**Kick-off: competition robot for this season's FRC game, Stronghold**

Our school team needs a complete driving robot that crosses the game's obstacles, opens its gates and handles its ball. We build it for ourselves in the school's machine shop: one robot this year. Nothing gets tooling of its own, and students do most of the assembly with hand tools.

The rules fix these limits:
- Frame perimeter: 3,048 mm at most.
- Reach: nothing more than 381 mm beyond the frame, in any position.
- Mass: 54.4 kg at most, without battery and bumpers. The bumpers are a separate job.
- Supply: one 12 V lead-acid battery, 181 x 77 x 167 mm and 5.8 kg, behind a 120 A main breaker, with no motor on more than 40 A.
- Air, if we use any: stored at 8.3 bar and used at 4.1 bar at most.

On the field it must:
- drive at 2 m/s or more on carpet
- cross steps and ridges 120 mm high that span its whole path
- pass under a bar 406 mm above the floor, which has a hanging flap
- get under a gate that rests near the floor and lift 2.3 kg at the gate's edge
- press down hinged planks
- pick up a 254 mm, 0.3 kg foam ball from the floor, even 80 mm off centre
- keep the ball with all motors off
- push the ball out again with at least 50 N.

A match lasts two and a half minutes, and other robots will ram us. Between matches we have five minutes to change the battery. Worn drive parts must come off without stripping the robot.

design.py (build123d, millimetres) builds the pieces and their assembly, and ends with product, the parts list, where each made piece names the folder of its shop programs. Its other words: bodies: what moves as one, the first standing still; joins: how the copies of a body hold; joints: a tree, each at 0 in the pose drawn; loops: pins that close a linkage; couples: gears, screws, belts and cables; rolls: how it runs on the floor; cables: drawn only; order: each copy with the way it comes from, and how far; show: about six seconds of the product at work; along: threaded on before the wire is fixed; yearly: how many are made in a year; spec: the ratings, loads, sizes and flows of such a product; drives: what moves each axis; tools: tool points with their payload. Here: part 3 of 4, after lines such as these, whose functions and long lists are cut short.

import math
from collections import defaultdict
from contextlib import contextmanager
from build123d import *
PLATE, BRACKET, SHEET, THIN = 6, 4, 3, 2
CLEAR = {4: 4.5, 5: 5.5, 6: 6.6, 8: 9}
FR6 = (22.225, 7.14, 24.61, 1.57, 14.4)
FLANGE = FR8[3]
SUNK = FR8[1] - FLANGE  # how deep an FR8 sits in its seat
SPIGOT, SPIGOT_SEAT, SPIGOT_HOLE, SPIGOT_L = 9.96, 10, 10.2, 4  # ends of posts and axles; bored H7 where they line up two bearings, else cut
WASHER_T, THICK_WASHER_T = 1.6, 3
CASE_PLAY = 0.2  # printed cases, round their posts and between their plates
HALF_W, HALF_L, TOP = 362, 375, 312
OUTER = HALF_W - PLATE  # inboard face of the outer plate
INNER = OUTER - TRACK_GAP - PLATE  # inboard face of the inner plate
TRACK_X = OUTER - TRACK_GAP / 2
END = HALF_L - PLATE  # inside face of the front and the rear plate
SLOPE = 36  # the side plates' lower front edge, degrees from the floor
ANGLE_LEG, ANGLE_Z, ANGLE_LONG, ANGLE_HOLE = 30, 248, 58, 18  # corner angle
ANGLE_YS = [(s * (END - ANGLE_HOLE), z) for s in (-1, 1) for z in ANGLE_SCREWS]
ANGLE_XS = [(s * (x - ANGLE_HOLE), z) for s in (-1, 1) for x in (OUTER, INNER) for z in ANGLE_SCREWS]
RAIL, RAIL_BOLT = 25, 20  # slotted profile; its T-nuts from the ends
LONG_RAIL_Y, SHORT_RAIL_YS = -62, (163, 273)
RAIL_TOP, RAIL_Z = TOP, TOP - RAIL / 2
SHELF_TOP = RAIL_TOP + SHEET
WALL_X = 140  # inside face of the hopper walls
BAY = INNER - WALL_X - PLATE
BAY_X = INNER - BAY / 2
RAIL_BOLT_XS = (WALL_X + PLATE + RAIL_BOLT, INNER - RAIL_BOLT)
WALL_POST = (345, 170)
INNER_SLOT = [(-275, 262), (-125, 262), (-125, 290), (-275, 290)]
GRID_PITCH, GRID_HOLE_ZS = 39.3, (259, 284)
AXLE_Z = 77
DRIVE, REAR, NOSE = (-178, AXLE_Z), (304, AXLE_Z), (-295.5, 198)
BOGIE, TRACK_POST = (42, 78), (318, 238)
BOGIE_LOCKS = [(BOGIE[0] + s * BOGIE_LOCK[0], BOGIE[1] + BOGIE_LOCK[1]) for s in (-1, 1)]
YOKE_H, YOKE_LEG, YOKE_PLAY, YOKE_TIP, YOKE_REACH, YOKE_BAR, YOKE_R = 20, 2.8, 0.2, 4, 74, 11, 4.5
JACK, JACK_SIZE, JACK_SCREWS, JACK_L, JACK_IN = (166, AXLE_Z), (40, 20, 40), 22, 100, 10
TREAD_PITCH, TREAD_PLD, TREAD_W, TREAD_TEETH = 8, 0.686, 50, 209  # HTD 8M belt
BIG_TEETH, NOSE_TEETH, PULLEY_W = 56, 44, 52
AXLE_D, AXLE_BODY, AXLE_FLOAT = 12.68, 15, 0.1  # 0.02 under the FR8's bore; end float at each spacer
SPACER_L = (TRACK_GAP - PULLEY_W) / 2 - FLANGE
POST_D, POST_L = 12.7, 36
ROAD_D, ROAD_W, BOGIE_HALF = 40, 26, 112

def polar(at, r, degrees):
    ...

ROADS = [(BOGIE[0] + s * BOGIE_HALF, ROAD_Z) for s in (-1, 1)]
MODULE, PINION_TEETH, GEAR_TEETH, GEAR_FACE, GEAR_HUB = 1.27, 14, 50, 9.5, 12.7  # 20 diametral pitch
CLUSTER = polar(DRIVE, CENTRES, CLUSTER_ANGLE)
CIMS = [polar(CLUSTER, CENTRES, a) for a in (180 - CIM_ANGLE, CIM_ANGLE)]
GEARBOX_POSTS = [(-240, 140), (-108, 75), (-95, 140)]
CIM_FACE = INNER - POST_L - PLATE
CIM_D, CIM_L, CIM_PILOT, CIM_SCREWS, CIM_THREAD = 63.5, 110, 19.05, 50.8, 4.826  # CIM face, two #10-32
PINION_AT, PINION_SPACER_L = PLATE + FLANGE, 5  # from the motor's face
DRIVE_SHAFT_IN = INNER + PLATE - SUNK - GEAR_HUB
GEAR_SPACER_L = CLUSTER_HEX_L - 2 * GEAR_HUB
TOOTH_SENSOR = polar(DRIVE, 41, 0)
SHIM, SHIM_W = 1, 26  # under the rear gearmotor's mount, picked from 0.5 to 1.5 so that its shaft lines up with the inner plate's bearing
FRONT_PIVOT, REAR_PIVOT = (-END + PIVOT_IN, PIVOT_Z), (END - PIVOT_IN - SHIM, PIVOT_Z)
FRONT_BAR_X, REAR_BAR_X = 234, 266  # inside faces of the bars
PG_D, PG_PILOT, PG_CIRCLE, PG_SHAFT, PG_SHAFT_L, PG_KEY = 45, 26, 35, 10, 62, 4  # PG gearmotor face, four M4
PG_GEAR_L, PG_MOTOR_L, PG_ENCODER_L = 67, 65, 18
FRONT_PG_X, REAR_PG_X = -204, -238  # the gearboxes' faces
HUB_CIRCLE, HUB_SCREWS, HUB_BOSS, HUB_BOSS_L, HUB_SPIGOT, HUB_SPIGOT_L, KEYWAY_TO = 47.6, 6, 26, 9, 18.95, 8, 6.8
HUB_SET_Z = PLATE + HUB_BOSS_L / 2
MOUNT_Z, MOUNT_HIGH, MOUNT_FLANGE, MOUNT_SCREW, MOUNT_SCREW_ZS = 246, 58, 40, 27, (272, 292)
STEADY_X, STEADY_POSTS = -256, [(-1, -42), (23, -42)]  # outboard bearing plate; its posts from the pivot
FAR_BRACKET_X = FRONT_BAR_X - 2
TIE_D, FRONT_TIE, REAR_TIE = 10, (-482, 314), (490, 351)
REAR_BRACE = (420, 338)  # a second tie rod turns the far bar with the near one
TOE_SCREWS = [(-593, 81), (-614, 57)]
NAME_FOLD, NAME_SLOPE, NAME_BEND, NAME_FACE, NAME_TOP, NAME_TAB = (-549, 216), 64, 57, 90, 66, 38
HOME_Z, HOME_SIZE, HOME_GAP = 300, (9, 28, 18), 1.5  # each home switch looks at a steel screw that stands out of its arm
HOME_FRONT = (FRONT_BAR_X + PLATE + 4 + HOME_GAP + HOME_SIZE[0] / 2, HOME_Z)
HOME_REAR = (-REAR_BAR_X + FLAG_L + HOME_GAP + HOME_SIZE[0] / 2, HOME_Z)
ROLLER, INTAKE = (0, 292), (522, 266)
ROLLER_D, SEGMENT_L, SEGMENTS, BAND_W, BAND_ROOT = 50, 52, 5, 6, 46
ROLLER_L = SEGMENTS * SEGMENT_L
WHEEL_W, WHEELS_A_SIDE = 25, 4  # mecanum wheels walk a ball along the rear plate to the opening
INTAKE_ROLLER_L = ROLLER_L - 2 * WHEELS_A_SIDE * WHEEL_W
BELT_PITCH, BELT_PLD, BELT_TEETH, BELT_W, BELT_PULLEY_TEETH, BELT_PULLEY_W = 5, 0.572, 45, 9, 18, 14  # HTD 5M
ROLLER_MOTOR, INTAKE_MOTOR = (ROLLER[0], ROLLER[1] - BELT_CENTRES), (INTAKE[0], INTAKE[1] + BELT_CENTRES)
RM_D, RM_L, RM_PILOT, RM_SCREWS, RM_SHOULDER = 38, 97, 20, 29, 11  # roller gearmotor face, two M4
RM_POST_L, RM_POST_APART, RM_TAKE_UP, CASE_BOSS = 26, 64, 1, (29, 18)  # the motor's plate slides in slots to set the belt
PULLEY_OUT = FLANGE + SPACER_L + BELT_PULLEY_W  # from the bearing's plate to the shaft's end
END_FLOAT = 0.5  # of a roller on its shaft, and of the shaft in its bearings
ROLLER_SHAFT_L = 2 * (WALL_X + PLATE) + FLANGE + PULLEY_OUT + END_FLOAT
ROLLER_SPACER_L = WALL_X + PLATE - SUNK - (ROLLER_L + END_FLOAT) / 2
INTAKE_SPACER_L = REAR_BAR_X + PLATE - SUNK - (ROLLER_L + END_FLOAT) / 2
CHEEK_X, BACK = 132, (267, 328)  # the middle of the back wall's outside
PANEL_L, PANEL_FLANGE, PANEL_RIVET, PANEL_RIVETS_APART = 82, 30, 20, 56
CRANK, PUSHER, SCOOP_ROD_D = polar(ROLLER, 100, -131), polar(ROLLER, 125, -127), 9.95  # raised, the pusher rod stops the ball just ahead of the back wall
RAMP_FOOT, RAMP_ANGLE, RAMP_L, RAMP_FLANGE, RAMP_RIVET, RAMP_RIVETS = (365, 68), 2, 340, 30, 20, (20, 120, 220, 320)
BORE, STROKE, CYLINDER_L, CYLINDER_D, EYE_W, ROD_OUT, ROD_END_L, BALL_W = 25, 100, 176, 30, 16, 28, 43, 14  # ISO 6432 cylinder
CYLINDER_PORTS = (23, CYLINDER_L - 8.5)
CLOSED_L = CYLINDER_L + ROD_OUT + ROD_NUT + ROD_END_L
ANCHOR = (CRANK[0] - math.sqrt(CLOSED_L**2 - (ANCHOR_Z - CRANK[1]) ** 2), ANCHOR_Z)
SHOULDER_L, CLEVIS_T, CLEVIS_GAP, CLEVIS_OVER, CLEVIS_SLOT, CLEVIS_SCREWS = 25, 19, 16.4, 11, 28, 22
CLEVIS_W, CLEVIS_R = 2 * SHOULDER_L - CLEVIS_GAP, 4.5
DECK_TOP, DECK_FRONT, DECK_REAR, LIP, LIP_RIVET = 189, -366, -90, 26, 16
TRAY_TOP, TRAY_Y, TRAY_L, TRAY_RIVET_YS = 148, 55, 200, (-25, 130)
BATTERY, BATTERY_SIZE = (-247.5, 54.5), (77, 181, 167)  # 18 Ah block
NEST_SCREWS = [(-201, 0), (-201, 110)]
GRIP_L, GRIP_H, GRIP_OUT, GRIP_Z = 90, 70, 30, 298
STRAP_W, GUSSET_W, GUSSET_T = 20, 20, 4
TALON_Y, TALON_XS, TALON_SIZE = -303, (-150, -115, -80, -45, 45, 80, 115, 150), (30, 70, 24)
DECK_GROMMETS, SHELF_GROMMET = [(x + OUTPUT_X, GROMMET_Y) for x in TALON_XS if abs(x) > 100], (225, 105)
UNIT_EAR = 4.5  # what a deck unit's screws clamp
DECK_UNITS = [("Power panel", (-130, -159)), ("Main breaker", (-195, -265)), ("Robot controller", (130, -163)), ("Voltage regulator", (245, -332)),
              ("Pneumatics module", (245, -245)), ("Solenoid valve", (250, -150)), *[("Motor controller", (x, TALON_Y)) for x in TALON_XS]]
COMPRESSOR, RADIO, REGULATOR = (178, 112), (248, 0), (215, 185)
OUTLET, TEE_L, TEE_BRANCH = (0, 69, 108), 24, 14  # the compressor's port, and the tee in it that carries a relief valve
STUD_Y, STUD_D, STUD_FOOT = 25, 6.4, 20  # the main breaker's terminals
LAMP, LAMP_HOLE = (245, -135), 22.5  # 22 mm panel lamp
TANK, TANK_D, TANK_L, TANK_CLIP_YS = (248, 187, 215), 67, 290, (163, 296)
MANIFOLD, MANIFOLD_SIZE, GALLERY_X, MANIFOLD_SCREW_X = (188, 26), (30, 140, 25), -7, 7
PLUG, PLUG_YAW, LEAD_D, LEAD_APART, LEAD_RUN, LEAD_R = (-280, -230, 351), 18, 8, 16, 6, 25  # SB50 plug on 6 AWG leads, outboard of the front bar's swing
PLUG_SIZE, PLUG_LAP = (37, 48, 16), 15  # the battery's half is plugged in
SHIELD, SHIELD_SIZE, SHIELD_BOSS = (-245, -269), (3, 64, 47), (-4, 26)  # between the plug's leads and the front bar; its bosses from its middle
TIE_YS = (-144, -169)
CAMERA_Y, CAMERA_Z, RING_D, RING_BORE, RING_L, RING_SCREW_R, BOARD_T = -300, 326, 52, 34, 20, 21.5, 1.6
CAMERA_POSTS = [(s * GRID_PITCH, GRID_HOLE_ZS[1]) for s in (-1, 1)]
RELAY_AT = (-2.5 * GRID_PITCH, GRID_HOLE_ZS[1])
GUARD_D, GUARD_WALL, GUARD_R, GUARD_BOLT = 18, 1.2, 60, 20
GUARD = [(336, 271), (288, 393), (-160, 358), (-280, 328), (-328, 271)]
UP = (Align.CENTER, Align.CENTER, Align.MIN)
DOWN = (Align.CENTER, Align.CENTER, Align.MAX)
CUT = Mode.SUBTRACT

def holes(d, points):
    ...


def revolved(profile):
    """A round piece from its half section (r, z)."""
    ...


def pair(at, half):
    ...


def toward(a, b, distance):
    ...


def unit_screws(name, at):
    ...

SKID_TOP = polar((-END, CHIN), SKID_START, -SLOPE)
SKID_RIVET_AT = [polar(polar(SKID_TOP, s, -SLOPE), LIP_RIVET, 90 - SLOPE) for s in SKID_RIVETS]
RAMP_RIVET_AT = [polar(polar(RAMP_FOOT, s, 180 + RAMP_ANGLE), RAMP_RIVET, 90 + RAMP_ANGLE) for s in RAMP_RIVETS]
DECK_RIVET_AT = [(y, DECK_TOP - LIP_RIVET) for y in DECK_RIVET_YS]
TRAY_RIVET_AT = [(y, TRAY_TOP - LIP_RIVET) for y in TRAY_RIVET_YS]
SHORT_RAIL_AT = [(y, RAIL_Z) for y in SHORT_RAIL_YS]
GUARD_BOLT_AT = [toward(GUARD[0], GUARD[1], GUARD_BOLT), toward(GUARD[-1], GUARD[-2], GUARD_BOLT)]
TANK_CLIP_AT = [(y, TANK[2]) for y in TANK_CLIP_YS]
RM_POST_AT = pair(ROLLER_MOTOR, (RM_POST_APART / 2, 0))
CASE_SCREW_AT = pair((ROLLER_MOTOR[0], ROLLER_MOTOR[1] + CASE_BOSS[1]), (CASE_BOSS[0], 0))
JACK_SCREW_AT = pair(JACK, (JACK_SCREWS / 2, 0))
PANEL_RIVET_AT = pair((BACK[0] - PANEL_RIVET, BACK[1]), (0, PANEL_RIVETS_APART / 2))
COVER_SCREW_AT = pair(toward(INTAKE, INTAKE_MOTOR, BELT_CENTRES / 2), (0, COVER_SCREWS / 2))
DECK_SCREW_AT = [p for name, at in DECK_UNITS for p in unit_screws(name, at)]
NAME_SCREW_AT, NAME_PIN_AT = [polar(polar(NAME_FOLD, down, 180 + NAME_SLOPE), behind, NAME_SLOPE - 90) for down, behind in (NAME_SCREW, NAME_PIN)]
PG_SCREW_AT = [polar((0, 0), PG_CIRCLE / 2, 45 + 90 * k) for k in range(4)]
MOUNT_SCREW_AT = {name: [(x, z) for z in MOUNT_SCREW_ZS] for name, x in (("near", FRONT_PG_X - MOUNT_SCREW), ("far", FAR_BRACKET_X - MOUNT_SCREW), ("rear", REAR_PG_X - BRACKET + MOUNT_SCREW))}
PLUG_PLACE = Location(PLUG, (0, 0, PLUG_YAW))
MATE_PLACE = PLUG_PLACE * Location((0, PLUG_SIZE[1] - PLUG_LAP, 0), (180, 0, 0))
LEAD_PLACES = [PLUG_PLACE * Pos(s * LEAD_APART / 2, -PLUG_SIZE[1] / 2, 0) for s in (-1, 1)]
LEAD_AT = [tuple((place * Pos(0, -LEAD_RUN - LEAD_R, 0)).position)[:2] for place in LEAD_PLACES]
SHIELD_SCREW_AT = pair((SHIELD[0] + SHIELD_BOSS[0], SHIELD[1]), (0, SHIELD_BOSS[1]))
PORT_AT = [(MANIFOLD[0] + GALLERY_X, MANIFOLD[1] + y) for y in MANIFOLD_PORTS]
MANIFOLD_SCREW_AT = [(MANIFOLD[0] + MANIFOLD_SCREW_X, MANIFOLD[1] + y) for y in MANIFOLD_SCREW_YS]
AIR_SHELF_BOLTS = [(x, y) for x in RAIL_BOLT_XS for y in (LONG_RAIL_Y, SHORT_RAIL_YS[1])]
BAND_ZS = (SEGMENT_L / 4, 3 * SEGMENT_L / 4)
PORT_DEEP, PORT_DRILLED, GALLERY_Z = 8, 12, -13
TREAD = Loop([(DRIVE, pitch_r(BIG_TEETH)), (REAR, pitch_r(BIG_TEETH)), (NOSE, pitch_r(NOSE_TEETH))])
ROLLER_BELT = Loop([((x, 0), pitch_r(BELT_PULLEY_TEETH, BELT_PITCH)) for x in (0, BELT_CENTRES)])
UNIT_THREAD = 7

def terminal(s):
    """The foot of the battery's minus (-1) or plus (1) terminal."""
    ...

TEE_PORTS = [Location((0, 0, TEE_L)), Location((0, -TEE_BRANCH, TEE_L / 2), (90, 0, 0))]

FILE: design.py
LAMP_D, LAMP_BASE, LAMP_THREAD, LENS_THREAD = 45, 22, 22, 36


def make_lamp_base():
    r = LAMP_D / 2
    return revolved([(0, -32), (9, -32), (9, -14), (LAMP_THREAD / 2, -14), (LAMP_THREAD / 2, 0), (r - 2, 0), (r, LAMP_BASE),
                     (LENS_THREAD / 2, LAMP_BASE), (LENS_THREAD / 2, LAMP_BASE + 5), (0, LAMP_BASE + 5)])


def make_lamp_lens():
    with BuildPart() as lens:
        with Locations((0, 0, LAMP_BASE)):
            Cone(LAMP_D / 2 + 0.5, LAMP_D / 2 - 4, 23, align=UP)
        fillet(lens.edges().group_by(Axis.Z)[-1], 9)
        with Locations((0, 0, LAMP_BASE + 3)), PolarLocations(LAMP_D / 2 + 0.6, 20):
            Cylinder(1.5, 20, rotation=(0, -11, 0), align=UP, mode=CUT)  # flutes
        Cylinder(LENS_THREAD / 2, LAMP_BASE + 7, align=UP, mode=CUT)
    return lens.part


def make_lamp_nut():
    with BuildPart() as nut:
        with BuildSketch():
            RegularPolygon(14, 8, major_radius=False)
            holes(LAMP_THREAD, [(0, 0)])
        extrude(amount=7)
    return nut.part


def make_sb50_plug():
    w, l, h = PLUG_SIZE
    with BuildPart() as plug:
        Box(w, l, h)
        chamfer(plug.edges().filter_by(Axis.Y), 1.5)
        with Locations((0, l / 2, h / 4)):
            Box(w - 5, 2 * PLUG_LAP, h / 2, mode=CUT)  # the mouth of the genderless housing
        with Locations(*[(s * w / 2, l / 2, -h / 4) for s in (-1, 1)]):
            Box(5, 2 * PLUG_LAP, h / 2, mode=CUT)  # and its tongue
        with Locations(*[(0, -l / 2, s * h / 2) for s in (-1, 1)]):
            Box(3, 14, 5, mode=CUT)  # the waist between the two barrels
        with Locations(*pair((0, -5), (0, 8))):
            Cylinder(1.8, h, mode=CUT)
        with Locations(*[Location((s * LEAD_APART / 2, -l / 2, 0), (-90, 0, 0)) for s in (-1, 1)]):
            Cylinder(LEAD_D / 2, 10, align=UP, mode=CUT)
    return plug.part


LEAD_DROP = PLUG[2] - RAIL_TOP + 8


def make_plug_lead():
    with BuildPart() as lead:
        with BuildLine(Plane.YZ) as path:
            FilletPolyline((10, 0), (-LEAD_RUN - LEAD_R, 0), (-LEAD_RUN - LEAD_R, -LEAD_DROP), radius=LEAD_R)
        with BuildSketch(Plane.XZ.offset(-10)):
            Circle(LEAD_D / 2)
        sweep(path=path.wire())
    return lead.part


def make_grommet(hole, bore, lip):
    r, rim = hole / 2, hole / 2 + lip
    return revolved([(bore / 2, -2), (rim - 0.5, -2), (rim, 0), (r, 0), (r, SHEET), (rim, SHEET), (rim - 0.5, SHEET + 2), (bore / 2, SHEET + 2)])


def make_cable_tie():
    """Round the inner plate's top band and a cable; the origin is the band's lower inboard edge."""
    high = TOP - INNER_SLOT[2][1]
    inside = [(-PLATE, 0), (0, 0), (4.4, 8), (4.4, 12), (0, high), (-PLATE, high)]
    with BuildPart() as tie:
        with BuildSketch():
            Polygon(*inside, align=None)
            offset(amount=1.2)
            with Locations((-PLATE - 2.5, high - 2)):
                Rectangle(5, 5)  # head
            Polygon(*inside, align=None, mode=CUT)
        extrude(amount=2.4, both=True)
    return tie.part


def make_lead_tie():
    """Round both of the main plug's leads, as a stop under their grommets."""
    with BuildPart() as tie:
        with BuildSketch():
            SlotCenterToCenter(LEAD_APART, LEAD_D + 2.4)
            with Locations((0, LEAD_D / 2 + 2.5)):
                Rectangle(5, 5)  # head
            SlotCenterToCenter(LEAD_APART, LEAD_D, mode=CUT)
        extrude(amount=-4.8)
    return tie.part


def sensor(size, threads):
    with BuildPart() as block:
        Box(*size, align=UP)
        chamfer(block.edges().filter_by(Axis.Z), 1)
        with Locations(*threads):
            Cylinder(2, UNIT_THREAD, align=UP, mode=CUT)
    return block.part


def make_corner_gusset():
    h = RAIL / 2
    with BuildPart() as gusset:
        with BuildSketch(Plane.YZ):
            Polygon((-h, 0), (h, 0), (h, RAIL), (h - GUSSET_T, RAIL), (-h, GUSSET_T), align=None)
        extrude(amount=GUSSET_W / 2, both=True)
        with Locations((0, -GUSSET_T, GUSSET_T)):
            Box(GUSSET_W - 5, RAIL, RAIL, align=UP, mode=CUT)
        with Locations(Location(), Location((0, h, h + 1), (90, 0, 0))):
            Cylinder(CLEAR[5] / 2, 2 * GUSSET_T, mode=CUT)
    return gusset.part


def make_tooth_sensor():
    return sensor((14, 16, 14), [(0, 0)])


HOME_SCREW = (0, -8)


def make_home_switch():
    return sensor(HOME_SIZE, [HOME_SCREW])


def make_light_relay():
    return sensor((57, 46, 25), pair((0, 0), (GRID_PITCH / 2, 0)))


def make_camera():
    with BuildPart() as camera:
        with BuildSketch():
            RectangleRounded(RING_D, 32, 6)
            holes(3.2, pair((0, 0), (RING_SCREW_R, 0)))
        extrude(amount=-2)
        Box(32, 32, 18, align=DOWN)
        add(revolved([(0, 0), (9, 0), (9, 14), (6, 14), (5, 12), (0, 12.5)]))
    return camera.part


# ================================================================ places, in the order of assembly
# Screws in tapped metal go in with medium thread-locker, which isn't drawn
PLACES, BODIES, JOINS, STEPS = defaultdict(list), defaultdict(list), [], [[]]
ABOVE, BELOW, AHEAD, BEHIND, NEAR, FAR = (0, 0, 1), (0, 0, -1), (0, -1, 0), (0, 1, 0), (-1, 0, 0), (1, 0, 0)
SIDES = {-1: "near", 1: "far"}
JOINTS, COUPLES, DRIVES = [], [], []


def across(x, at=(0, 0), way=1, turn=0):
    """A place whose z runs across the robot, toward +x or -x; its own x is turned up from the robot's y."""
    return Location(Plane((x, *at), x_dir=(0, *polar((0, 0), 1, turn)), z_dir=(way, 0, 0)))


def beside(s, x, thick, at=(0, 0), turn=0):
    """A flat piece on side s whose inboard face lies x from the middle."""
    return across(x if s > 0 else -x - thick, at, 1, turn)


def facing(y, at, way):
    """A place on an end plate, with its z toward +y or -y."""
    return Location((at[0], y, at[1]), (-90 * way, 0, 0))


def under(at, z):
    return Location((*at, z), (180, 0, 0))


def sloping(at, angle):
    return Location((0, *at), (angle, 0, 0))


def one_copy(name, place, body="frame"):
    PLACES[name].append(place)
    BODIES[body].append(f"{name}-{len(PLACES[name])}")
    return BODIES[body][-1]


def put(copies, way=None, travel=60, **how):
    STEPS[-1].append({"put": copies, **({"from": list(way), "travel": travel} if way else {}), **how})
    return copies


def fit(name, places, way=None, travel=60, body="frame", **how):
    """Puts one copy, or several that don't touch, and gives back its name or theirs."""
    names = put([one_copy(name, place, body) for place in (places if isinstance(places, list) else [places])], way, travel, **how)
    return names if isinstance(places, list) else names[0]


def fasten(name, places, body="frame", travel=45):
    """Screws, nuts, washers and rivets come in along their own z."""
    first = places[0] if isinstance(places, list) else places
    return fit(name, places, [round(v, 4) for v in first.z_axis.direction], travel, body)


@contextmanager
def group(name, way=None, travel=60, **how):
    STEPS.append([])
    yield
    steps = STEPS.pop()
    STEPS[-1].append({"group": name, "steps": steps})
    put(["@" + name], way, travel, **how)


def join(a, b, how):
    JOINS.append([a, b, how])


def bearing(kind, seat, place, outer_body, inner_body):
    rings = put([one_copy(kind + " outer ring", place, outer_body), one_copy(kind + " inner ring", place, inner_body)], [round(v) for v in place.z_axis.direction], 30)
    join(rings[0], seat, "press")
    return rings[1]


def hinge(name, at, on="frame", x=0, way=1, **more):
    JOINTS.append({"name": name, "type": "hinge", "on": on, "moves": name, "at": [x, *at], "axis": [way, 0, 0], **more})


def shaft_end(x, at, way, body):
    fasten("Large washer", across(x, at, way), body)
    fasten("Shaft screw", across(x + way * WASHER_T, at, way), body)


def axle_end(x, at, way):
    fasten("Thick washer", across(x, at, way))
    fasten("Black screw M6x16", across(x + way * THICK_WASHER_T, at, way))


def mesh(a, turn, teeth, b, other):
    """The turn of a gear of other teeth at b that meshes with the gear at a."""
    line = math.degrees(math.atan2(b[1] - a[1], b[0] - a[0]))
    return line + 180 - (0.5 - (line - turn) * teeth / 360) * 360 / other


def corner_angles(s, x):
    """Two angles on the inboard face of a side plate."""
    for end in (-1, 1):
        fit("Corner angle", Location((s * x, end * END, ANGLE_Z), (0, 0, math.degrees(math.atan2(-end, -s)) - 45)), (-s, 0, 0))
    fasten("Screw M5x12", [across(s * (x + PLATE), at, s) for at in ANGLE_YS])


# ---------------------------------------------------------------- hopper, scoop and ball roller
ROLLER_TURN, ROLLER_MOTOR_TURN = (ROLLER_BELT.turn(k, BELT_TEETH) - 90 for k in (0, 1))
INTAKE_TURN, INTAKE_MOTOR_TURN = ROLLER_TURN + 180, ROLLER_MOTOR_TURN + 180
WALL_OUT = WALL_X + PLATE
TRAY_UNDER = TRAY_TOP - THIN
SHELF_SCREWS = [(-RAIL_BOLT_XS[0], y) for y in (LONG_RAIL_Y, *SHORT_RAIL_YS)]
*STRAP_BOLTS, GUSSET_AT = [(-RAIL_BOLT_XS[1], y) for y in (LONG_RAIL_Y, *SHORT_RAIL_YS)]
PUSH = (Vector(0, *CRANK) - Vector(0, *ANCHOR)).normalized()
TEE_PLACE = Location((*COMPRESSOR, TRAY_TOP)) * Location(OUTLET, (-90, 0, 0))
CYLINDER = Location(Plane((0, *ANCHOR), x_dir=FAR, z_dir=PUSH))


def unit(name, at, top, thick):
    """A unit that stands on a sheet and is screwed from below."""
    fit(name, Location((*at, top)), ABOVE)
    fasten("Screw M4x8", [under(p, top - thick) for p in unit_screws(name, at)], travel=30)


def slide_in(s, ys):
    """The T-nuts and T-bolts of side s go into the top slots of the rails at ys while their ends are open."""
    for at in [*SHELF_SCREWS, GUSSET_AT, *STRAP_BOLTS, *AIR_SHELF_BOLTS]:
        if at[0] * s > 0 and at[1] in ys:
            fit("T-bolt" if at in STRAP_BOLTS else "T-nut", Location((*at, RAIL_TOP)), (s, 0, 0), BAY)


def hopper_wall(s):
    out, inward = (s, 0, 0), (-s, 0, 0)
    wall = fit("Hopper wall", beside(s, WALL_X, PLATE))
    boss = fit("Scoop boss", across(s * WALL_OUT, ROLLER, -s), inward)
    join(boss, wall, "press")
    bearing("FR8 hex", boss, across(s * WALL_OUT, ROLLER, s, ROLLER_TURN), "frame", "ball roller")
    fit("Short rail", [beside(s, WALL_OUT, BAY, at) for at in SHORT_RAIL_AT], out)
    slide_in(s, SHORT_RAIL_YS)
    fit("Wall post", beside(s, WALL_OUT, BAY, WALL_POST), out)
    fasten("Screw M6x16", [across(s * WALL_X, at, -s) for at in [*SHORT_RAIL_AT, WALL_POST]])
    with group(SIDES[s] + " tray", out, 160):
        fit("Bay tray", under((s * BAY_X, TRAY_Y), TRAY_TOP))
        if s < 0:
            fit("Battery nest", Location((*BATTERY, TRAY_TOP)), ABOVE)
            fasten("Screw M4x8", [under(at, TRAY_UNDER) for at in NEST_SCREWS])
    fasten("Rivet 4.8x12", [across(s * WALL_X, at, -s) for at in TRAY_RIVET_AT])


def ball_roller():
    """Its segments are slid onto the shaft on the bench."""
    fit("Roller shaft", across(-WALL_OUT - FLANGE - END_FLOAT, ROLLER, 1, ROLLER_TURN), body="ball roller")
    fit("Roller spacer", beside(-1, ROLLER_L / 2, ROLLER_SPACER_L, ROLLER), NEAR, body="ball roller")
    for k in range(SEGMENTS):
        place = across(k * SEGMENT_L - ROLLER_L / 2, ROLLER, 1, ROLLER_TURN)
        fit("Roller segment", place, FAR, ROLLER_SHAFT_L, "ball roller")
        fit("Roller band", [place * Pos(0, 0, z - BAND_W / 2) for z in BAND_ZS], body="ball roller", in_place="wound")  # stretched over
    fit("Roller spacer", beside(1, ROLLER_L / 2, ROLLER_SPACER_L, ROLLER), FAR, body="ball roller")


def scoop():
    fit("Scoop cheek", beside(-1, CHEEK_X, SHEET, ROLLER), body="scoop")
    fit("Scoop panel", sloping((BACK[0], BACK[1] - PANEL_L / 2), 90), FAR, body="scoop")
    fit("Scoop rod", [across(-CHEEK_X, at) for at in (CRANK, PUSHER)], FAR, body="scoop")
    fit("Crank spacer", across(-CHEEK_X, CRANK), FAR, 2 * CHEEK_X + 10, "scoop")
    with group("cylinder", FAR, 2 * CHEEK_X):
        barrel, rod_ = put([one_copy("Cylinder", CYLINDER, "cylinder"), one_copy("Piston rod", CYLINDER, "piston")])
        fasten("Flow control", [CYLINDER * Location((0, -CYLINDER_D / 2, z), (90, 0, 0)) for z in CYLINDER_PORTS], "cylinder")
        fasten("Rod nut", CYLINDER * Pos(0, 0, CYLINDER_L + ROD_OUT), "piston")
        put([one_copy("Rod end", CYLINDER * Pos(0, 0, CLOSED_L), "piston"), one_copy("Rod end ball", across(0, CRANK), "scoop")], tuple(PUSH))
    fit("Crank spacer", across(BALL_W / 2, CRANK), FAR, CHEEK_X + 10, "scoop")
    with group("ball roller", FAR, ROLLER_SHAFT_L):
        ball_roller()
    fit("Scoop cheek", beside(1, CHEEK_X, SHEET, ROLLER), FAR, body="scoop")
    for s in SIDES:
        fasten("Scoop rivet", [across(s * (CHEEK_X + SHEET), at, s) for at in PANEL_RIVET_AT], "scoop")
        fasten("Screw M5x16", [across(s * (CHEEK_X + SHEET), at, s) for at in (CRANK, PUSHER)], "scoop")
    hinge("scoop", ROLLER)
    hinge("cylinder", ANCHOR)
    JOINTS.append({"name": "piston", "type": "slide", "on": "cylinder", "moves": "piston", "at": list(CYLINDER.position + PUSH * CYLINDER_L), "axis": list(PUSH), "range": [0, STROKE]})
    DRIVES.append({"joint": "piston", "by": [barrel, rod_], "rated": 200, "peak": 200, "speed": 650})  # 25 mm bore at 4.1 bar; 169 N on the way back


def roller_pulley(name, at, plate_out, turn):
    """The pulley on a roller's shaft, and the screws that close both its ends."""
    fit("Hex spacer", across(plate_out + FLANGE, at), FAR, body=name)
    pulley = fit("Belt pulley", across(plate_out + FLANGE + SPACER_L, at, 1, turn), FAR, body=name)
    shaft_end(plate_out + PULLEY_OUT, at, 1, name)
    shaft_end(-plate_out - FLANGE - END_FLOAT, at, -1, name)
    return pulley


def roller_drive(name, at, motor_at, plate_out, pulley, motor_shaft, motor_pulley, on):
    heading = math.degrees(math.atan2(motor_at[1] - at[1], motor_at[0] - at[0]))
    belt = fit("Roller belt", across(plate_out + PULLEY_OUT - BELT_PULLEY_W / 2, at, 1, heading), body=on, in_place="wound")  # endless: it is hooked over both pulleys in the open, before the second is fixed
    hinge(name, at, on)
    hinge(name + " motor", motor_at, on, plate_out)
    COUPLES.append({"follows": name + " motor", "drive": name, "between": [motor_pulley, pulley], "belt": belt})
    DRIVES.append({"joint": name, "by": motor_shaft, "rated": 2, "peak": 6, "speed": 7200})  # RS-550 through 16:1


def gearmotor(name, x, at, way, turn, plate, screw, on):
    """A roller's gearmotor with its pulley, its face against a plate."""
    face = across(x, at, way)
    parts = put([one_copy("Roller gearmotor", face, on), one_copy("Roller gearmotor shaft", across(x, at, way, turn), name + " motor")], (-way, 0, 0))
    fasten(screw, [across(x + way * plate, p, way) for p in pair(at, (RM_SCREWS / 2, 0))], on)
    pulley = fit("Belt pulley", across(x + way * RM_SHOULDER, at, way, turn), (way, 0, 0), body=name + " motor")
    shaft_end(x + way * (RM_SHOULDER + BELT_PULLEY_W), at, way, name + " motor")
    return parts, pulley

def hopper():
    with group("near wall"):
        hopper_wall(-1)
    with group("scoop", FAR, 300):
        scoop()
    with group("far wall", FAR):
        hopper_wall(1)
        fit("Roller motor post", [across(WALL_OUT, at) for at in RM_POST_AT], FAR, 160)
        fasten("Screw M6x16", [across(WALL_X, at, -1) for at in RM_POST_AT])
    fit("Ball ramp", sloping(RAMP_FOOT, RAMP_ANGLE) * Rot(0, 0, 180), BELOW, 100)
    for s in SIDES:
        fasten("Rivet 4.8x14", [across(s * WALL_OUT, at, s) for at in RAMP_RIVET_AT])
    face = WALL_OUT + RM_POST_L + BRACKET
    driven = roller_pulley("ball roller", ROLLER, WALL_OUT, ROLLER_TURN)
    with group("roller motor", FAR, 160):
        fit("Roller motor plate", across(face - BRACKET, ROLLER_MOTOR))
        motor, pulley = gearmotor("ball roller", face, ROLLER_MOTOR, -1, ROLLER_MOTOR_TURN, BRACKET, "Screw M4x10", "frame")
    fasten("Screw M6x16", [across(face, at) for at in RM_POST_AT])
    roller_drive("ball roller", ROLLER, ROLLER_MOTOR, WALL_OUT, driven, motor, pulley, "frame")
    fit("Belt case", across(WALL_OUT + CASE_PLAY), BEHIND, 50)
    fit("Belt case", across(WALL_OUT + RM_POST_L, way=-1, turn=180), AHEAD, 50)
    fasten("Tapping screw 4.2", [across(face, at) for at in CASE_SCREW_AT])
    with group("compressor", FAR, 160):
        fit("Compressor", Location((*COMPRESSOR, TRAY_TOP)))
        fasten("Outlet tee", TEE_PLACE)
        for name, port in zip(("Push-in fitting", "Relief valve"), TEE_PORTS):
            fasten(name, TEE_PLACE * port)
    fasten("Screw M4x8", [under(at, TRAY_UNDER) for at in unit_screws("Compressor", COMPRESSOR)], travel=30)


# ---------------------------------------------------------------- inner plates with their gearboxes
DRIVE_TURN, REAR_TURN, NOSE_TURN = (TREAD.turn(k, TREAD_TEETH) for k in range(3))
CLUSTER_TURN = mesh(DRIVE, DRIVE_TURN, GEAR_TEETH, CLUSTER, PINION_TEETH)
TRACK_IN = INNER + PLATE
STAGE = -GEAR_TEETH / PINION_TEETH
IDLERS = defaultdict(dict)  # each side's wheels, by their joints


def idler_pulley(s, piece, at, turn):
    """A pulley on two bearings slides onto its standing axle, between two spacers."""
    name, out = f"{SIDES[s]} {piece.lower()}", (s, 0, 0)
    fit("Axle spacer", across(s * (TRACK_IN + AXLE_FLOAT), at, s), out, 80)
    with group(name, out, 80):
        IDLERS[s][name] = fit(piece, beside(s, TRACK_X - PULLEY_W / 2, PULLEY_W, at, turn), body=name)
        bearing("FR8", IDLERS[s][name], across(s * TRACK_X - PULLEY_W / 2, at, -1), name, "frame")
        fit("Bearing spacer", across(s * TRACK_X - PULLEY_W / 2 + SUNK, at), FAR)
        bearing("FR8", IDLERS[s][name], across(s * TRACK_X + PULLEY_W / 2, at), name, "frame")
    fit("Axle spacer", across(s * (OUTER - AXLE_FLOAT), at, -s), out)
    hinge(name, at, x=s * TRACK_X)


def road_roller(s, name, at):
    """A roller on two bearings and a fixed axle, built aside."""
    x0, x1 = TRACK_X - ROAD_W / 2, TRACK_X + ROAD_W / 2
    IDLERS[s][name] = fit("Road roller", beside(s, x0, ROAD_W, at), body=name)
    bearing("FR8", IDLERS[s][name], across(s * x0, at, -s), name, "frame")
    fit("Road axle", across(s * (x0 - FLANGE - SPACER_L), at, s), (s, 0, 0), 80)
    bearing("FR8", IDLERS[s][name], across(s * x1, at, s), name, "frame")
    for x, way in ((x0 - FLANGE, -s), (x1 + FLANGE, s)):
        fit("Axle spacer", across(s * x, at, way), (way, 0, 0))
    hinge(name, at, x=s * TRACK_X)


def bogie(s):
    out, inside, outside = (s, 0, 0), TRACK_X - POST_L / 2, TRACK_X + POST_L / 2
    fit("Bogie cheek", beside(s, inside - BRACKET, BRACKET, BOGIE))
    for at, which in zip(ROADS, ("front", "rear")):
        name = f"{SIDES[s]} {which} roller"
        with group(name, out):
            road_roller(s, name, at)
    fasten("Screw M6x16", [across(s * (inside - BRACKET), at, -s) for at in ROADS])
    fit("Bogie axle", across(s * inside, BOGIE, s), out)
    fit("Bogie post", [across(s * inside, at, s) for at in BOGIE_LOCKS], out)
    fit("Bogie cheek", beside(s, outside, BRACKET, BOGIE), out)
    fasten("Screw M6x16", [across(s * (outside + BRACKET), at, s) for at in ROADS])
    fasten("Flange screw M6x12", [across(s * (outside + BRACKET), at, s) for at in BOGIE_LOCKS])
    fasten("Bogie spacer", [across(s * (inside - BRACKET), at, -s) for at in (BOGIE, *BOGIE_LOCKS)])
    fasten("Bogie spacer", across(s * (outside + BRACKET), BOGIE, s))


def tensioner(s):
    """Two nuts, reached by a spanner through the outer plate's long window, jack the rear axle back and lock it."""
    on_stud = lambda y, way: facing(y, (s * TRACK_X, AXLE_Z), way)
    fit("Tension yoke", Location((s * TRACK_X, *REAR)))
    fit("Jack stud", on_stud(REAR[0] - YOKE_REACH - YOKE_BAR + JACK_IN, 1), AHEAD)
    fit("Nut M6", on_stud(REAR[0] - YOKE_REACH - YOKE_BAR, -1), AHEAD, JACK_L)  # locks the stud in the yoke
    fit("Nut M6", on_stud(JACK[0] + JACK_SIZE[0] / 2, 1), AHEAD, JACK_L)
    fit("Tension block", across(s * TRACK_IN, JACK, s), AHEAD, JACK_L)
    fasten("Nut M6", on_stud(JACK[0] - JACK_SIZE[0] / 2, -1))


def running_gear(s):
    """All that is screwed on from the inner plate's inboard side, while that lies open on the bench."""
    out = (s, 0, 0)
    fit("Pulley axle", [across(s * TRACK_IN, at, s) for at in (REAR, NOSE)], out)
    fit("Track post", across(s * TRACK_IN, TRACK_POST, s), out)
    fasten("Flange screw M6x16", [across(s * INNER, at, -s) for at in (NOSE, TRACK_POST)])
    axle_end(s * INNER, REAR, -s)
    idler_pulley(s, "Rear pulley", REAR, REAR_TURN)
    with group(SIDES[s] + " tensioner", AHEAD, 90):
        tensioner(s)
    fasten("Screw M6x16", [across(s * INNER, at, -s) for at in JACK_SCREW_AT])
    with group(SIDES[s] + " bogie", path=[[s * (SPIGOT_L + 1), 0, 0], [0, 0, -120]]):
        bogie(s)
    fasten("Flange screw M6x16", [across(s * INNER, at, -s) for at in (BOGIE, *BOGIE_LOCKS)])


def inner_plate(s):
    side, inward = SIDES[s], (-s, 0, 0)
    tread, cluster = side + " tread", side + " cluster"
    plate = fit("Inner plate", beside(s, INNER, PLATE))
    bearing("FR8 hex", plate, across(s * TRACK_IN, DRIVE, s, DRIVE_TURN), "frame", tread)
    bearing("FR6", plate, across(s * INNER, CLUSTER, -s), "frame", cluster)
    with group(side + " output shaft", inward, 100):
        fit("Drive shaft", across(s * DRIVE_SHAFT_IN, DRIVE, s, DRIVE_TURN), body=tread)
        output = fit("Output gear", across(s * DRIVE_SHAFT_IN, DRIVE, s, DRIVE_TURN), inward, body=tread)
        shaft_end(s * DRIVE_SHAFT_IN, DRIVE, -s, tread)
    fit("Tooth sensor", across(s * INNER, TOOTH_SENSOR, -s), inward)
    fasten("Screw M4x12", across(s * TRACK_IN, TOOTH_SENSOR, s))
    start = INNER - FLANGE
    on_cluster = lambda depth: across(s * (start - depth), CLUSTER, -s, CLUSTER_TURN)
    fit("Cluster shaft", on_cluster(-FR6[1]), inward, body=cluster)
    small = fit("Cluster pinion", on_cluster(0), inward, body=cluster)
    fit("Gear spacer", on_cluster(GEAR_HUB), inward, body=cluster)
    big = fit("Cluster gear", on_cluster(GEAR_HUB + GEAR_SPACER_L), inward, body=cluster)
    fit("Short post", [across(s * INNER, at, -s) for at in GEARBOX_POSTS], inward)
    fasten("Flange screw M6x16", [across(s * TRACK_IN, at, s) for at in GEARBOX_POSTS])
    hinge(tread, DRIVE, x=s * TRACK_X)
    hinge(cluster, CLUSTER, x=s * (INNER - POST_L / 2))
    COUPLES.append({"follows": cluster, "drive": tread, "ratio": STAGE, "between": [small, output]})
    fit("Gear case", beside(s, INNER - POST_L + CASE_PLAY, POST_L - CASE_PLAY), inward)
    corner_angles(s, INNER)
    running_gear(s)
    if s > 0:
        fit("Tank clip", [Location((TANK[0], y, TANK[2]), (90, 0, 0)) for y in TANK_CLIP_YS], inward)
        fasten("Screw M5x12", [across(TRACK_IN, at) for at in TANK_CLIP_AT])
    return big


def drive_motors(s, big):
    """Two motors on their plate come in from below, and mesh with the cluster's big gear."""
    side, out, inward = SIDES[s], (s, 0, 0), (-s, 0, 0)
    tread, cluster = side + " tread", side + " cluster"
    with group(side + " motors", path=[[-s * 40, 0, 0], [0, 0, -200]]):
        carrier = fit("Motor plate", beside(s, CIM_FACE, PLATE))
        bearing("FR6", carrier, across(s * (CIM_FACE + PLATE), CLUSTER, s), "frame", cluster)
        for at, which in zip(CIMS, ("front", "rear")):
            name, turn = f"{side} {which} motor", mesh(CLUSTER, CLUSTER_TURN, GEAR_TEETH, at, PINION_TEETH)
            motor = put([one_copy("CIM motor", across(s * CIM_FACE, at, s)), one_copy("CIM rotor", across(s * CIM_FACE, at, s, turn), name)], inward)
            fasten("Motor screw", [across(s * (CIM_FACE + PLATE), p, s) for p in pair(at, (CIM_SCREWS / 2, 0))])
            on_shaft = lambda depth: across(s * (CIM_FACE + depth), at, s, turn)
            fit("Pinion spacer", on_shaft(PINION_AT - PINION_SPACER_L), out, body=name)
            fit("Pinion key", on_shaft(PINION_AT), (0, *polar((0, 0), 1, turn)), 10, name)
            pinion = fit("Motor pinion", on_shaft(PINION_AT), out, body=name)
            join(fit("Pinion clip", on_shaft(PINION_AT + GEAR_HUB), out, body=name), motor[1], "press")
            hinge(name, at, x=s * CIM_FACE)
            COUPLES.append({"follows": name, "drive": cluster, "ratio": STAGE, "between": [pinion, big]})
    # Two CIM motors at 40 A, and stalled, through 12.76:1; "by" names the rear one for both
    DRIVES.append({"joint": tread, "by": motor, "rated": 17, "peak": 56, "speed": 2490})
    fasten("Flange screw M6x16", [across(s * CIM_FACE, at, -s) for at in GEARBOX_POSTS])


def close_bay(s):
    """Screws and rivets that go in from the tread's side."""
    fasten("Screw M6x16", [across(s * TRACK_IN, at, s) for at in [*SHORT_RAIL_AT, WALL_POST, (LONG_RAIL_Y, RAIL_Z)]])
    fasten("Rivet 4.8x12", [across(s * TRACK_IN, at, s) for at in TRAY_RIVET_AT])
    fasten("Rivet 4.8x14", [across(s * TRACK_IN, at, s) for at in DECK_RIVET_AT + SKID_RIVET_AT])


def deck():
    sheet = fit("Deck", under((0, 0), DECK_TOP))
    for nut in fasten("Clinch nut M4", [under(at, DECK_TOP - SHEET) for at in DECK_SCREW_AT], travel=30):
        join(nut, sheet, "press")
    put([one_copy(name, Location((*at, DECK_TOP))) for name, at in DECK_UNITS], ABOVE)
    fasten("Screw M4x10", [Location((*at, DECK_TOP + UNIT_EAR)) for at in DECK_SCREW_AT])
    studs = pair(dict(DECK_UNITS)["Main breaker"], (0, STUD_Y))
    for boot in fasten("Stud boot", [Location((*at, DECK_TOP + STUD_FOOT), (0, 0, turn)) for at, turn in zip(studs, (180, 90))]):
        join(boot, "Main breaker-1", "press")
    fit("Cylinder clevis", Location((0, ANCHOR[0], DECK_TOP)), ABOVE)
    fasten("Screw M5x16", [under(at, DECK_TOP - SHEET) for at in pair((0, ANCHOR[0]), (CLEVIS_SCREWS / 2, 0))])
    for grommet in fit("Grommet", [Location((*at, DECK_TOP - SHEET)) for at in DECK_GROMMETS], ABOVE):
        join(grommet, sheet, "snap")


def chassis():
    with group("near inner plate", NEAR, 200):
        near_gear = inner_plate(-1)
    with group("long rail", ABOVE, 100):
        fit("Long rail", across(-INNER, (LONG_RAIL_Y, RAIL_Z)))
        for s in SIDES:
            slide_in(s, [LONG_RAIL_Y])
    with group("deck", AHEAD, 320):
        deck()
    fasten("Shoulder screw", across(CLEVIS_W / 2, ANCHOR))
    fit("Skid pan", sloping(SKID_TOP, -SLOPE), (0, *polar((0, 0), -1, 90 - SLOPE)))
    close_bay(-1)
    with group("far inner plate", FAR, 200):
        far_gear = inner_plate(1)
    close_bay(1)
    drive_motors(-1, near_gear)
    drive_motors(1, far_gear)


# ---------------------------------------------------------------- battery, shelves and air
def bolt_down(points):
    fasten("Screw M5x10", [Location((*at, SHELF_TOP)) for at in points])


def air_shelf():
    shelf = fit("Air shelf", Location((0, 0, RAIL_TOP)))
    fit("Air manifold", Location((*MANIFOLD, RAIL_TOP)), BELOW)
    fasten("Screw M4x12", [Location((*at, SHELF_TOP)) for at in MANIFOLD_SCREW_AT])
    ports = [Location((*at, RAIL_TOP)) for at in PORT_AT]
    join(*put([one_copy("Vent valve", ports[0]), one_copy("Vent knob", ports[0])], ABOVE), "press")  # the knob turns as sold, and stands shut
    for name, port in zip(("Pressure gauge", "Relief valve", "Pressure switch", "Push-in fitting"), ports[1:]):
        fasten(name, port)
    for name, way in (("Port plug", -1), ("Push-in fitting", 1)):
        fasten(name, facing(MANIFOLD[1] + way * MANIFOLD_SIZE[1] / 2, (MANIFOLD[0] + GALLERY_X, RAIL_TOP + GALLERY_Z), way))
    unit("Radio", RADIO, SHELF_TOP, SHEET)
    unit("Air regulator", REGULATOR, SHELF_TOP, SHEET)
    put([one_copy(name, Location((*LAMP, SHELF_TOP))) for name in ("Lamp base", "Lamp lens")], ABOVE)
    fasten("Lamp nut", under(LAMP, RAIL_TOP))
    join(fit("Grommet", Location((*SHELF_GROMMET, RAIL_TOP)), ABOVE), shelf, "snap")


def plug_shelf():
    shelf = fit("Plug shelf", Location((0, 0, RAIL_TOP)))
    fit("Lead shield", Location((*SHIELD, SHELF_TOP)), ABOVE)
    fasten("Tapping screw 4.2", [under(at, RAIL_TOP) for at in SHIELD_SCREW_AT], travel=30)
    grommets = fit("Lead grommet", [Location((*at, RAIL_TOP)) for at in LEAD_AT], ABOVE)
    leads = put([one_copy(name, place) for name, place in zip(("Black lead", "Red lead", "Main plug", "Battery plug"), (*LEAD_PLACES, PLUG_PLACE, MATE_PLACE))], ABOVE)
    for grommet, lead in zip(grommets, leads):
        join(grommet, shelf, "snap")
        join(lead, grommet, "press")
    stop = fit("Lead tie", Location((*toward(*LEAD_AT, LEAD_APART / 2), RAIL_TOP - 2), (0, 0, PLUG_YAW)), in_place="tied")
    for lead in leads[:2]:
        join(stop, lead, "tie")


def top_side():
    with group("battery", ABOVE, 240):
        battery = fit("Battery", Location((*BATTERY, TRAY_TOP)))
        join(fasten("Battery grip", across(BATTERY[0] + BATTERY_SIZE[0] / 2, (BATTERY[1], GRIP_Z))), battery, "glue")
    for name, s in (("Black boot", -1), ("Red boot", 1)):
        join(fit(name, Location((*BATTERY, TRAY_TOP)) * Pos(terminal(s)), ABOVE), battery, "press")
    with group("plug shelf", ABOVE):
        plug_shelf()
    fit("Rear shelf", Location((-BAY_X, sum(SHORT_RAIL_YS) / 2, RAIL_TOP)), ABOVE)
    bolt_down(SHELF_SCREWS)
    fit("Corner gusset", Location((*GUSSET_AT, SHELF_TOP)), ABOVE)
    fasten("Screw M5x12", Location((*GUSSET_AT, SHELF_TOP + GUSSET_T)))
    fit("Battery strap", Location((*toward(*STRAP_BOLTS, math.dist(*STRAP_BOLTS) / 2), SHELF_TOP)), ABOVE)
    fasten("Lock nut M5", [Location((*at, SHELF_TOP + SHEET)) for at in STRAP_BOLTS])
    for tie in fit("Cable tie", [Location((-INNER, y, INNER_SLOT[2][1]), (90, 0, 0)) for y in TIE_YS], in_place="tied"):
        join(tie, "Inner plate-1", "tie")
    with group("air shelf", ABOVE, 100):
        air_shelf()
    bolt_down(AIR_SHELF_BOLTS)
    tank = fit("Air tank", Location(TANK, (90, 0, 0)), BEHIND, 350)
    for k in (1, 2):
        join(tank, f"Tank clip-{k}", "clamp")
    with group("guard", FAR):
        fit("Guard tube", across(TRACK_IN + GUARD_D / 2))
        for end, bend in (GUARD[:2], GUARD[:-3:-1]):
            fasten("Guard plug", Location(Plane((TRACK_IN + GUARD_D / 2, *end), x_dir=FAR, z_dir=Vector(0, *end) - Vector(0, *bend))))
    fasten("Screw M5x35", [across(TRACK_IN + GUARD_D, at) for at in GUARD_BOLT_AT])
    fasten("Lock nut M5", [across(INNER, at, -1) for at in GUARD_BOLT_AT], travel=15)


# ---------------------------------------------------------------- treads and outer plates
def track(s):
    side, out = SIDES[s], (s, 0, 0)
    tread = side + " tread"
    fit("Hex spacer", across(s * (TRACK_IN + FLANGE), DRIVE, s), out, 80, tread)
    driver = fit("Drive pulley", beside(s, TRACK_X - PULLEY_W / 2, PULLEY_W, DRIVE, DRIVE_TURN), out, 80, tread)
    fit("Hex spacer", across(s * (OUTER - FLANGE), DRIVE, -s), out, body=tread)
    idler_pulley(s, "Nose pulley", NOSE, NOSE_TURN)
    belt = fit("Tread belt", across(s * TRACK_X), in_place="wound")
    COUPLES.extend({"follows": name, "drive": tread, "between": [wheel, driver], "belt": belt} for name, wheel in IDLERS[s].items())
    with group(side + " outer plate", out):
        plate = fit("Outer plate", beside(s, OUTER, PLATE))
        bearing("FR8 hex", plate, across(s * OUTER, DRIVE, -s, DRIVE_TURN), "frame", tread)
        corner_angles(s, OUTER)
    shaft_end(s * (OUTER + SUNK), DRIVE, s, tread)
    fasten("Flange screw M6x16", [across(s * HALF_W, at, s) for at in (NOSE, TRACK_POST)])
    for at in (BOGIE, REAR):
        axle_end(s * HALF_W, at, s)


# ---------------------------------------------------------------- arms
def arm_motor(name, x, pivot):
    """An arm's gearmotor, screwed to its mount; the key points up."""
    face = across(x, pivot, -1)
    parts = put([one_copy(piece, face) for piece in ("Arm gearbox", "Arm motor", "Arm encoder")] + [one_copy("Arm motor shaft", across(x, pivot, -1, 90), name)], FAR)
    fasten("Screw M4x10", [face * Pos(*at, BRACKET) for at in PG_SCREW_AT])
    DRIVES.append({"joint": name, "by": [parts[0], parts[3]], "rated": 15, "peak": 44, "speed": 168})  # RS-775 through 188:1


def arm_hub(name, x, pivot, flag=None):
    """flag is the hole whose longer screw carries the nut that trips the home switch."""
    hub = across(x, pivot, -1, 90)
    fit("Arm hub", hub, NEAR, body=name)
    screws = [across(x - PLATE, polar(pivot, HUB_CIRCLE / 2, k * 360 / HUB_SCREWS), -1) for k in range(HUB_SCREWS)]
    if flag:
        screw = screws.pop(flag)
        fasten("Cap screw M4x20", screw, name)
        fasten("Flag nut", screw * Location((0, 0, -2 * PLATE), (180, 0, 0)), name)
    fasten("Cap screw M4x12", screws, name)
    return hub * Location((PG_SHAFT / 2 + 1.5 + 6, 0, HUB_SET_Z), (0, 90, 0))  # the set screw's tip bears on the key


def bolt_bracket(points, end, shim=0):
    fasten("Screw M5x18", [facing(end * HALF_L, at, end) for at in points])
    fasten("Lock nut M5", [facing(end * (END - shim - BRACKET), at, -end) for at in points], travel=8)


def front_arm():
    arm, outside = "front arm", FRONT_BAR_X + PLATE
    fit("Name plate", sloping(NAME_FOLD, 180 + NAME_SLOPE), body=arm)
    bars = [fit("Front bar", beside(s, FRONT_BAR_X, PLATE, FRONT_PIVOT), (s, 0, 0), body=arm) for s in SIDES]
    fit("Front tie rod", across(-FRONT_BAR_X, FRONT_TIE), ABOVE, body=arm)
    for s in SIDES:
        fasten("Black screw M5x16", [across(s * outside, at, s) for at in (FRONT_TIE, NAME_SCREW_AT)], arm)
        fasten("Lock nut M5", across(s * (FRONT_BAR_X - THIN), NAME_SCREW_AT, -s), arm)
        fasten("Screw M4x8", across(s * (FRONT_BAR_X - THIN), NAME_PIN_AT, -s), arm)
        fit("Toe", beside(s, FRONT_BAR_X - PLATE, PLATE, TOE_SCREWS[1]), (-s, 0, 0), body=arm)
        for screw, at in zip(("Black screw M6x12", "Flange screw M6x12"), TOE_SCREWS):
            fasten(screw, across(s * outside, at, s), arm)
    fasten("Cap screw M4x6", [across(outside, polar(FRONT_PIVOT, HUB_CIRCLE / 2, turn)) for turn in (-120, 60)], arm)  # their heads trip the home switch, one at each end of the swing
    join(bearing("F6800", bars[1], across(outside, FRONT_PIVOT), arm, "frame"), "Front pivot pin-1", "press")
    return arm_hub(arm, -outside, FRONT_PIVOT)


def front_end():
    arm = "front arm"
    fit("Front plate", Location(Plane.XZ.offset(END)))
    with group("front gearmotor", BEHIND):
        fit("Motor mount", across(FRONT_PG_X, FRONT_PIVOT, -1, 180))
        arm_motor(arm, FRONT_PG_X, FRONT_PIVOT)
    bolt_bracket(MOUNT_SCREW_AT["near"], -1)
    with group(arm, NEAR):
        set_screw = front_arm()
    fasten("Set screw M4x6", set_screw, arm)
    posts = [(FRONT_PIVOT[0] + y, FRONT_PIVOT[1] + z) for y, z in STEADY_POSTS]
    fit("Steady post", [across(STEADY_X, at) for at in posts], NEAR)
    fasten("Screw M5x16", [across(FRONT_PG_X, at) for at in posts])
    with group("steady", NEAR):
        plate = fit("Steady plate", across(STEADY_X - BRACKET, FRONT_PIVOT))
        join(bearing("F6800", plate, across(STEADY_X - BRACKET, FRONT_PIVOT, -1), "frame", arm), "Arm motor shaft-1", "press")
    fasten("Screw M5x16", [across(STEADY_X - BRACKET, at, -1) for at in posts])
    with group("far pivot", NEAR):
        fit("Pivot bracket", across(FAR_BRACKET_X, FRONT_PIVOT, -1, 180))
        fit("Front pivot pin", across(FAR_BRACKET_X, FRONT_PIVOT), FAR)
        fasten("Screw M5x12", across(FAR_BRACKET_X - BRACKET, FRONT_PIVOT, -1))
    bolt_bracket(MOUNT_SCREW_AT["far"], -1)
    fit("Home switch", facing(-END, HOME_FRONT, 1) * Rot(0, 0, 180) * Pos(0, -HOME_SCREW[1]), BEHIND)
    fasten("Screw M4x12", facing(-HALF_L, HOME_FRONT, -1))
    fit("Light relay", facing(-END, RELAY_AT, 1), BEHIND)
    fasten("Screw M4x12", [facing(-HALF_L, at, -1) for at in pair(RELAY_AT, (GRID_PITCH / 2, 0))])
    with group("camera", BEHIND):
        mount = facing(CAMERA_Y, (0, CAMERA_Z), -1)
        fit("Camera mount", mount)
        fit("Camera", mount, BEHIND)
        fasten("Tapping screw 2.9", [mount * under(at, -2) for at in pair((0, 0), (RING_SCREW_R, 0))])
        fit("Ring light", mount * Pos(0, 0, RING_L), AHEAD)
        fasten("Tapping screw 2.9", [mount * Pos(*at, RING_L + BOARD_T) for at in pair((0, 0), (RING_SCREW_R, 0))])
    fasten("Tapping screw 4.2", [facing(-HALF_L, at, -1) for at in CAMERA_POSTS])
    hinge(arm, FRONT_PIVOT, way=-1, range=[-9, 175])


def rear_arm():
    arm, roller, outside = "rear arm", "intake", REAR_BAR_X + PLATE
    near = fit("Rear near bar", beside(-1, REAR_BAR_X, PLATE, REAR_PIVOT), body=arm)
    set_screw = arm_hub(arm, -outside, REAR_PIVOT, flag=5)
    bearing("FR8 hex", near, across(-outside, INTAKE, -1, INTAKE_TURN), arm, roller)
    fit("Rear tie rod", [across(-REAR_BAR_X, at) for at in (REAR_TIE, REAR_BRACE)], FAR, body=arm)
    fit("Intake shaft", across(-outside - FLANGE - END_FLOAT, INTAKE, 1, INTAKE_TURN), FAR, body=roller)
    fit("Intake spacer", beside(-1, ROLLER_L / 2, INTAKE_SPACER_L, INTAKE), FAR, 580, roller)
    wheels = lambda s: [s * (INTAKE_ROLLER_L / 2 + (k + 0.5) * WHEEL_W) for k in range(WHEELS_A_SIDE)]
    for name, xs in (("Left mecanum wheel", reversed(wheels(-1))), ("Intake roller", [0]), ("Right mecanum wheel", wheels(1))):
        for x in xs:
            fit(name, across(x, INTAKE, 1, INTAKE_TURN), FAR, 440, roller)
    fit("Intake spacer", beside(1, ROLLER_L / 2, INTAKE_SPACER_L, INTAKE), FAR, 180, roller)
    with group("rear far bar", FAR, 120):
        far = fit("Rear far bar", beside(1, REAR_BAR_X, PLATE, REAR_PIVOT), body=arm)
        bearing("FR8 hex", far, across(outside, INTAKE, 1, INTAKE_TURN), arm, roller)
        motor, pulley = gearmotor(roller, REAR_BAR_X, INTAKE_MOTOR, 1, INTAKE_MOTOR_TURN, PLATE, "Screw M4x12", arm)
    for s in SIDES:
        fasten("Screw M6x16", [across(s * outside, at, s) for at in (REAR_TIE, REAR_BRACE)], arm)
    hinge(arm, REAR_PIVOT, range=[-10, 120])
    roller_drive(roller, INTAKE, INTAKE_MOTOR, outside, roller_pulley(roller, INTAKE, outside, INTAKE_TURN), motor, pulley, arm)
    fit("Belt cover", across(outside), FAR, body=arm)
    fasten("Tapping screw 4.2", [across(REAR_BAR_X, at, -1) for at in COVER_SCREW_AT], arm)
    return set_screw


def rear_end():
    arm = "rear arm"
    fit("Rear plate", Location(Plane.XZ.offset(-HALF_L)))
    fit("Mount shim", Location(Plane.XZ.offset(-END)) * Pos(MOUNT_SCREW_AT["rear"][0][0], MOUNT_Z), AHEAD)
    with group("rear gearmotor", AHEAD):
        fit("Motor mount", across(REAR_PG_X - BRACKET, REAR_PIVOT))
        arm_motor(arm, REAR_PG_X, REAR_PIVOT)
    bolt_bracket(MOUNT_SCREW_AT["rear"], 1, SHIM)
    fit("Home switch", facing(END, HOME_REAR, -1) * Pos(0, -HOME_SCREW[1]), AHEAD)
    fasten("Screw M4x12", facing(HALF_L, HOME_REAR, 1))
    with group(arm, NEAR):
        set_screw = rear_arm()
    fasten("Set screw M4x6", set_screw, arm)


def build():
    hopper()
    chassis()
    top_side()
    for s in SIDES:
        track(s)
    with group("front end", ABOVE, 320):
        front_end()
    fasten("Screw M5x12", [facing(-HALF_L, at, -1) for at in ANGLE_XS])
    with group("rear end", path=[[13, 0, 0], [0, 100, 0]]):
        rear_end()
    fasten("Screw M5x12", [facing(HALF_L, at, 1) for at in ANGLE_XS])
    fit("Rear pivot pin", across(REAR_BAR_X + PLATE, REAR_PIVOT), FAR, body="rear arm")
    fasten("Screw M5x16", across(REAR_BAR_X, REAR_PIVOT, -1), "rear arm")
    for s, plate, journal in ((-1, "Inner plate-1", "Arm motor shaft-2"), (1, "Inner plate-2", "Rear pivot pin-1")):
        join(bearing("F6800", plate, across(s * TRACK_IN, REAR_PIVOT, s), "frame", "rear arm"), journal, "press")


build()


# ================================================================ cables and hoses
CABLES = []
AWG6, AWG12, AWG18, SIGNAL, USB, ETHERNET, HOSE = 8, 3.5, 2.2, 3, 4, 5, 6
RED, DARK, BLUE, GREEN, YELLOW, LIME = "red plastic", "black plastic", "#1f4fb4 plastic", "green plastic", "yellow plastic", "#b4dc28 plastic"
TALON_FRONT, TALON_REAR = (TALON_Y + s * TALON_SIZE[1] / 2 for s in (-1, 1))
TALON_Z = DECK_TOP + TALON_SIZE[2] / 2
FRONT_LANE, NEAR_LANE, FAR_LANE, LANE_Z = -END + 5.5, -154, 205, 272  # behind the front plate, and along the bays under the rails
PG_TAIL = PG_GEAR_L + PG_MOTOR_L + PG_ENCODER_L


def terminals(name, z):
    """Gives the points on a deck unit's terminals, from the unit's middle."""
    at = dict(DECK_UNITS)[name]
    return lambda x, y, high=z: (at[0] + x, at[1] + y, DECK_TOP + high)


panel, lug, breaker, rio = terminals("Power panel", 26), terminals("Power panel", 30), terminals("Main breaker", STUD_FOOT + 6), terminals("Robot controller", 22)
regulator, module, valve = terminals("Voltage regulator", 20), terminals("Pneumatics module", 20), terminals("Solenoid valve", 42)


def data_port(k, y=0):
    return TALON_XS[k], TALON_Y + y, DECK_TOP + TALON_SIZE[2]


def over(p, z):
    return p[0], p[1], z


def arch(a, b, z, *between):
    """Up from one terminal, across at height z, and down to another."""
    return [a, over(a, z), *[over(p, z) for p in between], over(b, z), b]


def cable(d, finish, corners, ends_on="frame", after=None, bend=5):
    """A cable along straight runs, with corners rounded to bend diameters where there is room; from corner after on it rides on ends_on."""
    at = [Vector(p) for p in corners]
    ways = [(b - a).normalized() for a, b in zip(at, at[1:])]
    tangents = [0, *[math.tan(math.radians(a.get_angle(b)) / 2) for a, b in zip(ways, ways[1:])], 0]
    room = [((b - a).length - 1) / max(s + t, 1e-6) for a, b, s, t in zip(at, at[1:], tangents, tangents[1:])]
    through = [(0, at[0], ways[0])]
    for k in range(1, len(at) - 1):
        reach = tangents[k] * min(bend * d, room[k - 1], room[k])
        through += [(k, at[k] - ways[k - 1] * reach, ways[k - 1]), (k, at[k] + ways[k] * reach, ways[k])]
    through.append((len(ways), at[-1], ways[-1]))
    body = lambda k: ends_on if k >= (after or len(ways)) else "frame"
    CABLES.append({"d": d, "finish": finish, "through": [[body(k), [round(v, 2) for v in p], [round(v, 4) for v in way]] for k, p, way in through]})


def leads(d, corners, finishes=(RED, DARK), apart=(1, 1, 1), **how):
    """Two wires side by side."""
    for finish, s in zip(finishes, (1, -1)):
        aside = Vector(apart) * s * 0.4 * d
        at = [Vector(p) + aside for p in corners]
        for end, inner in ((0, 1), (-1, -2)):
            way = (at[inner] - at[end]).normalized()
            at[end] -= way * aside.dot(way)
        cable(d, finish, at, **how)
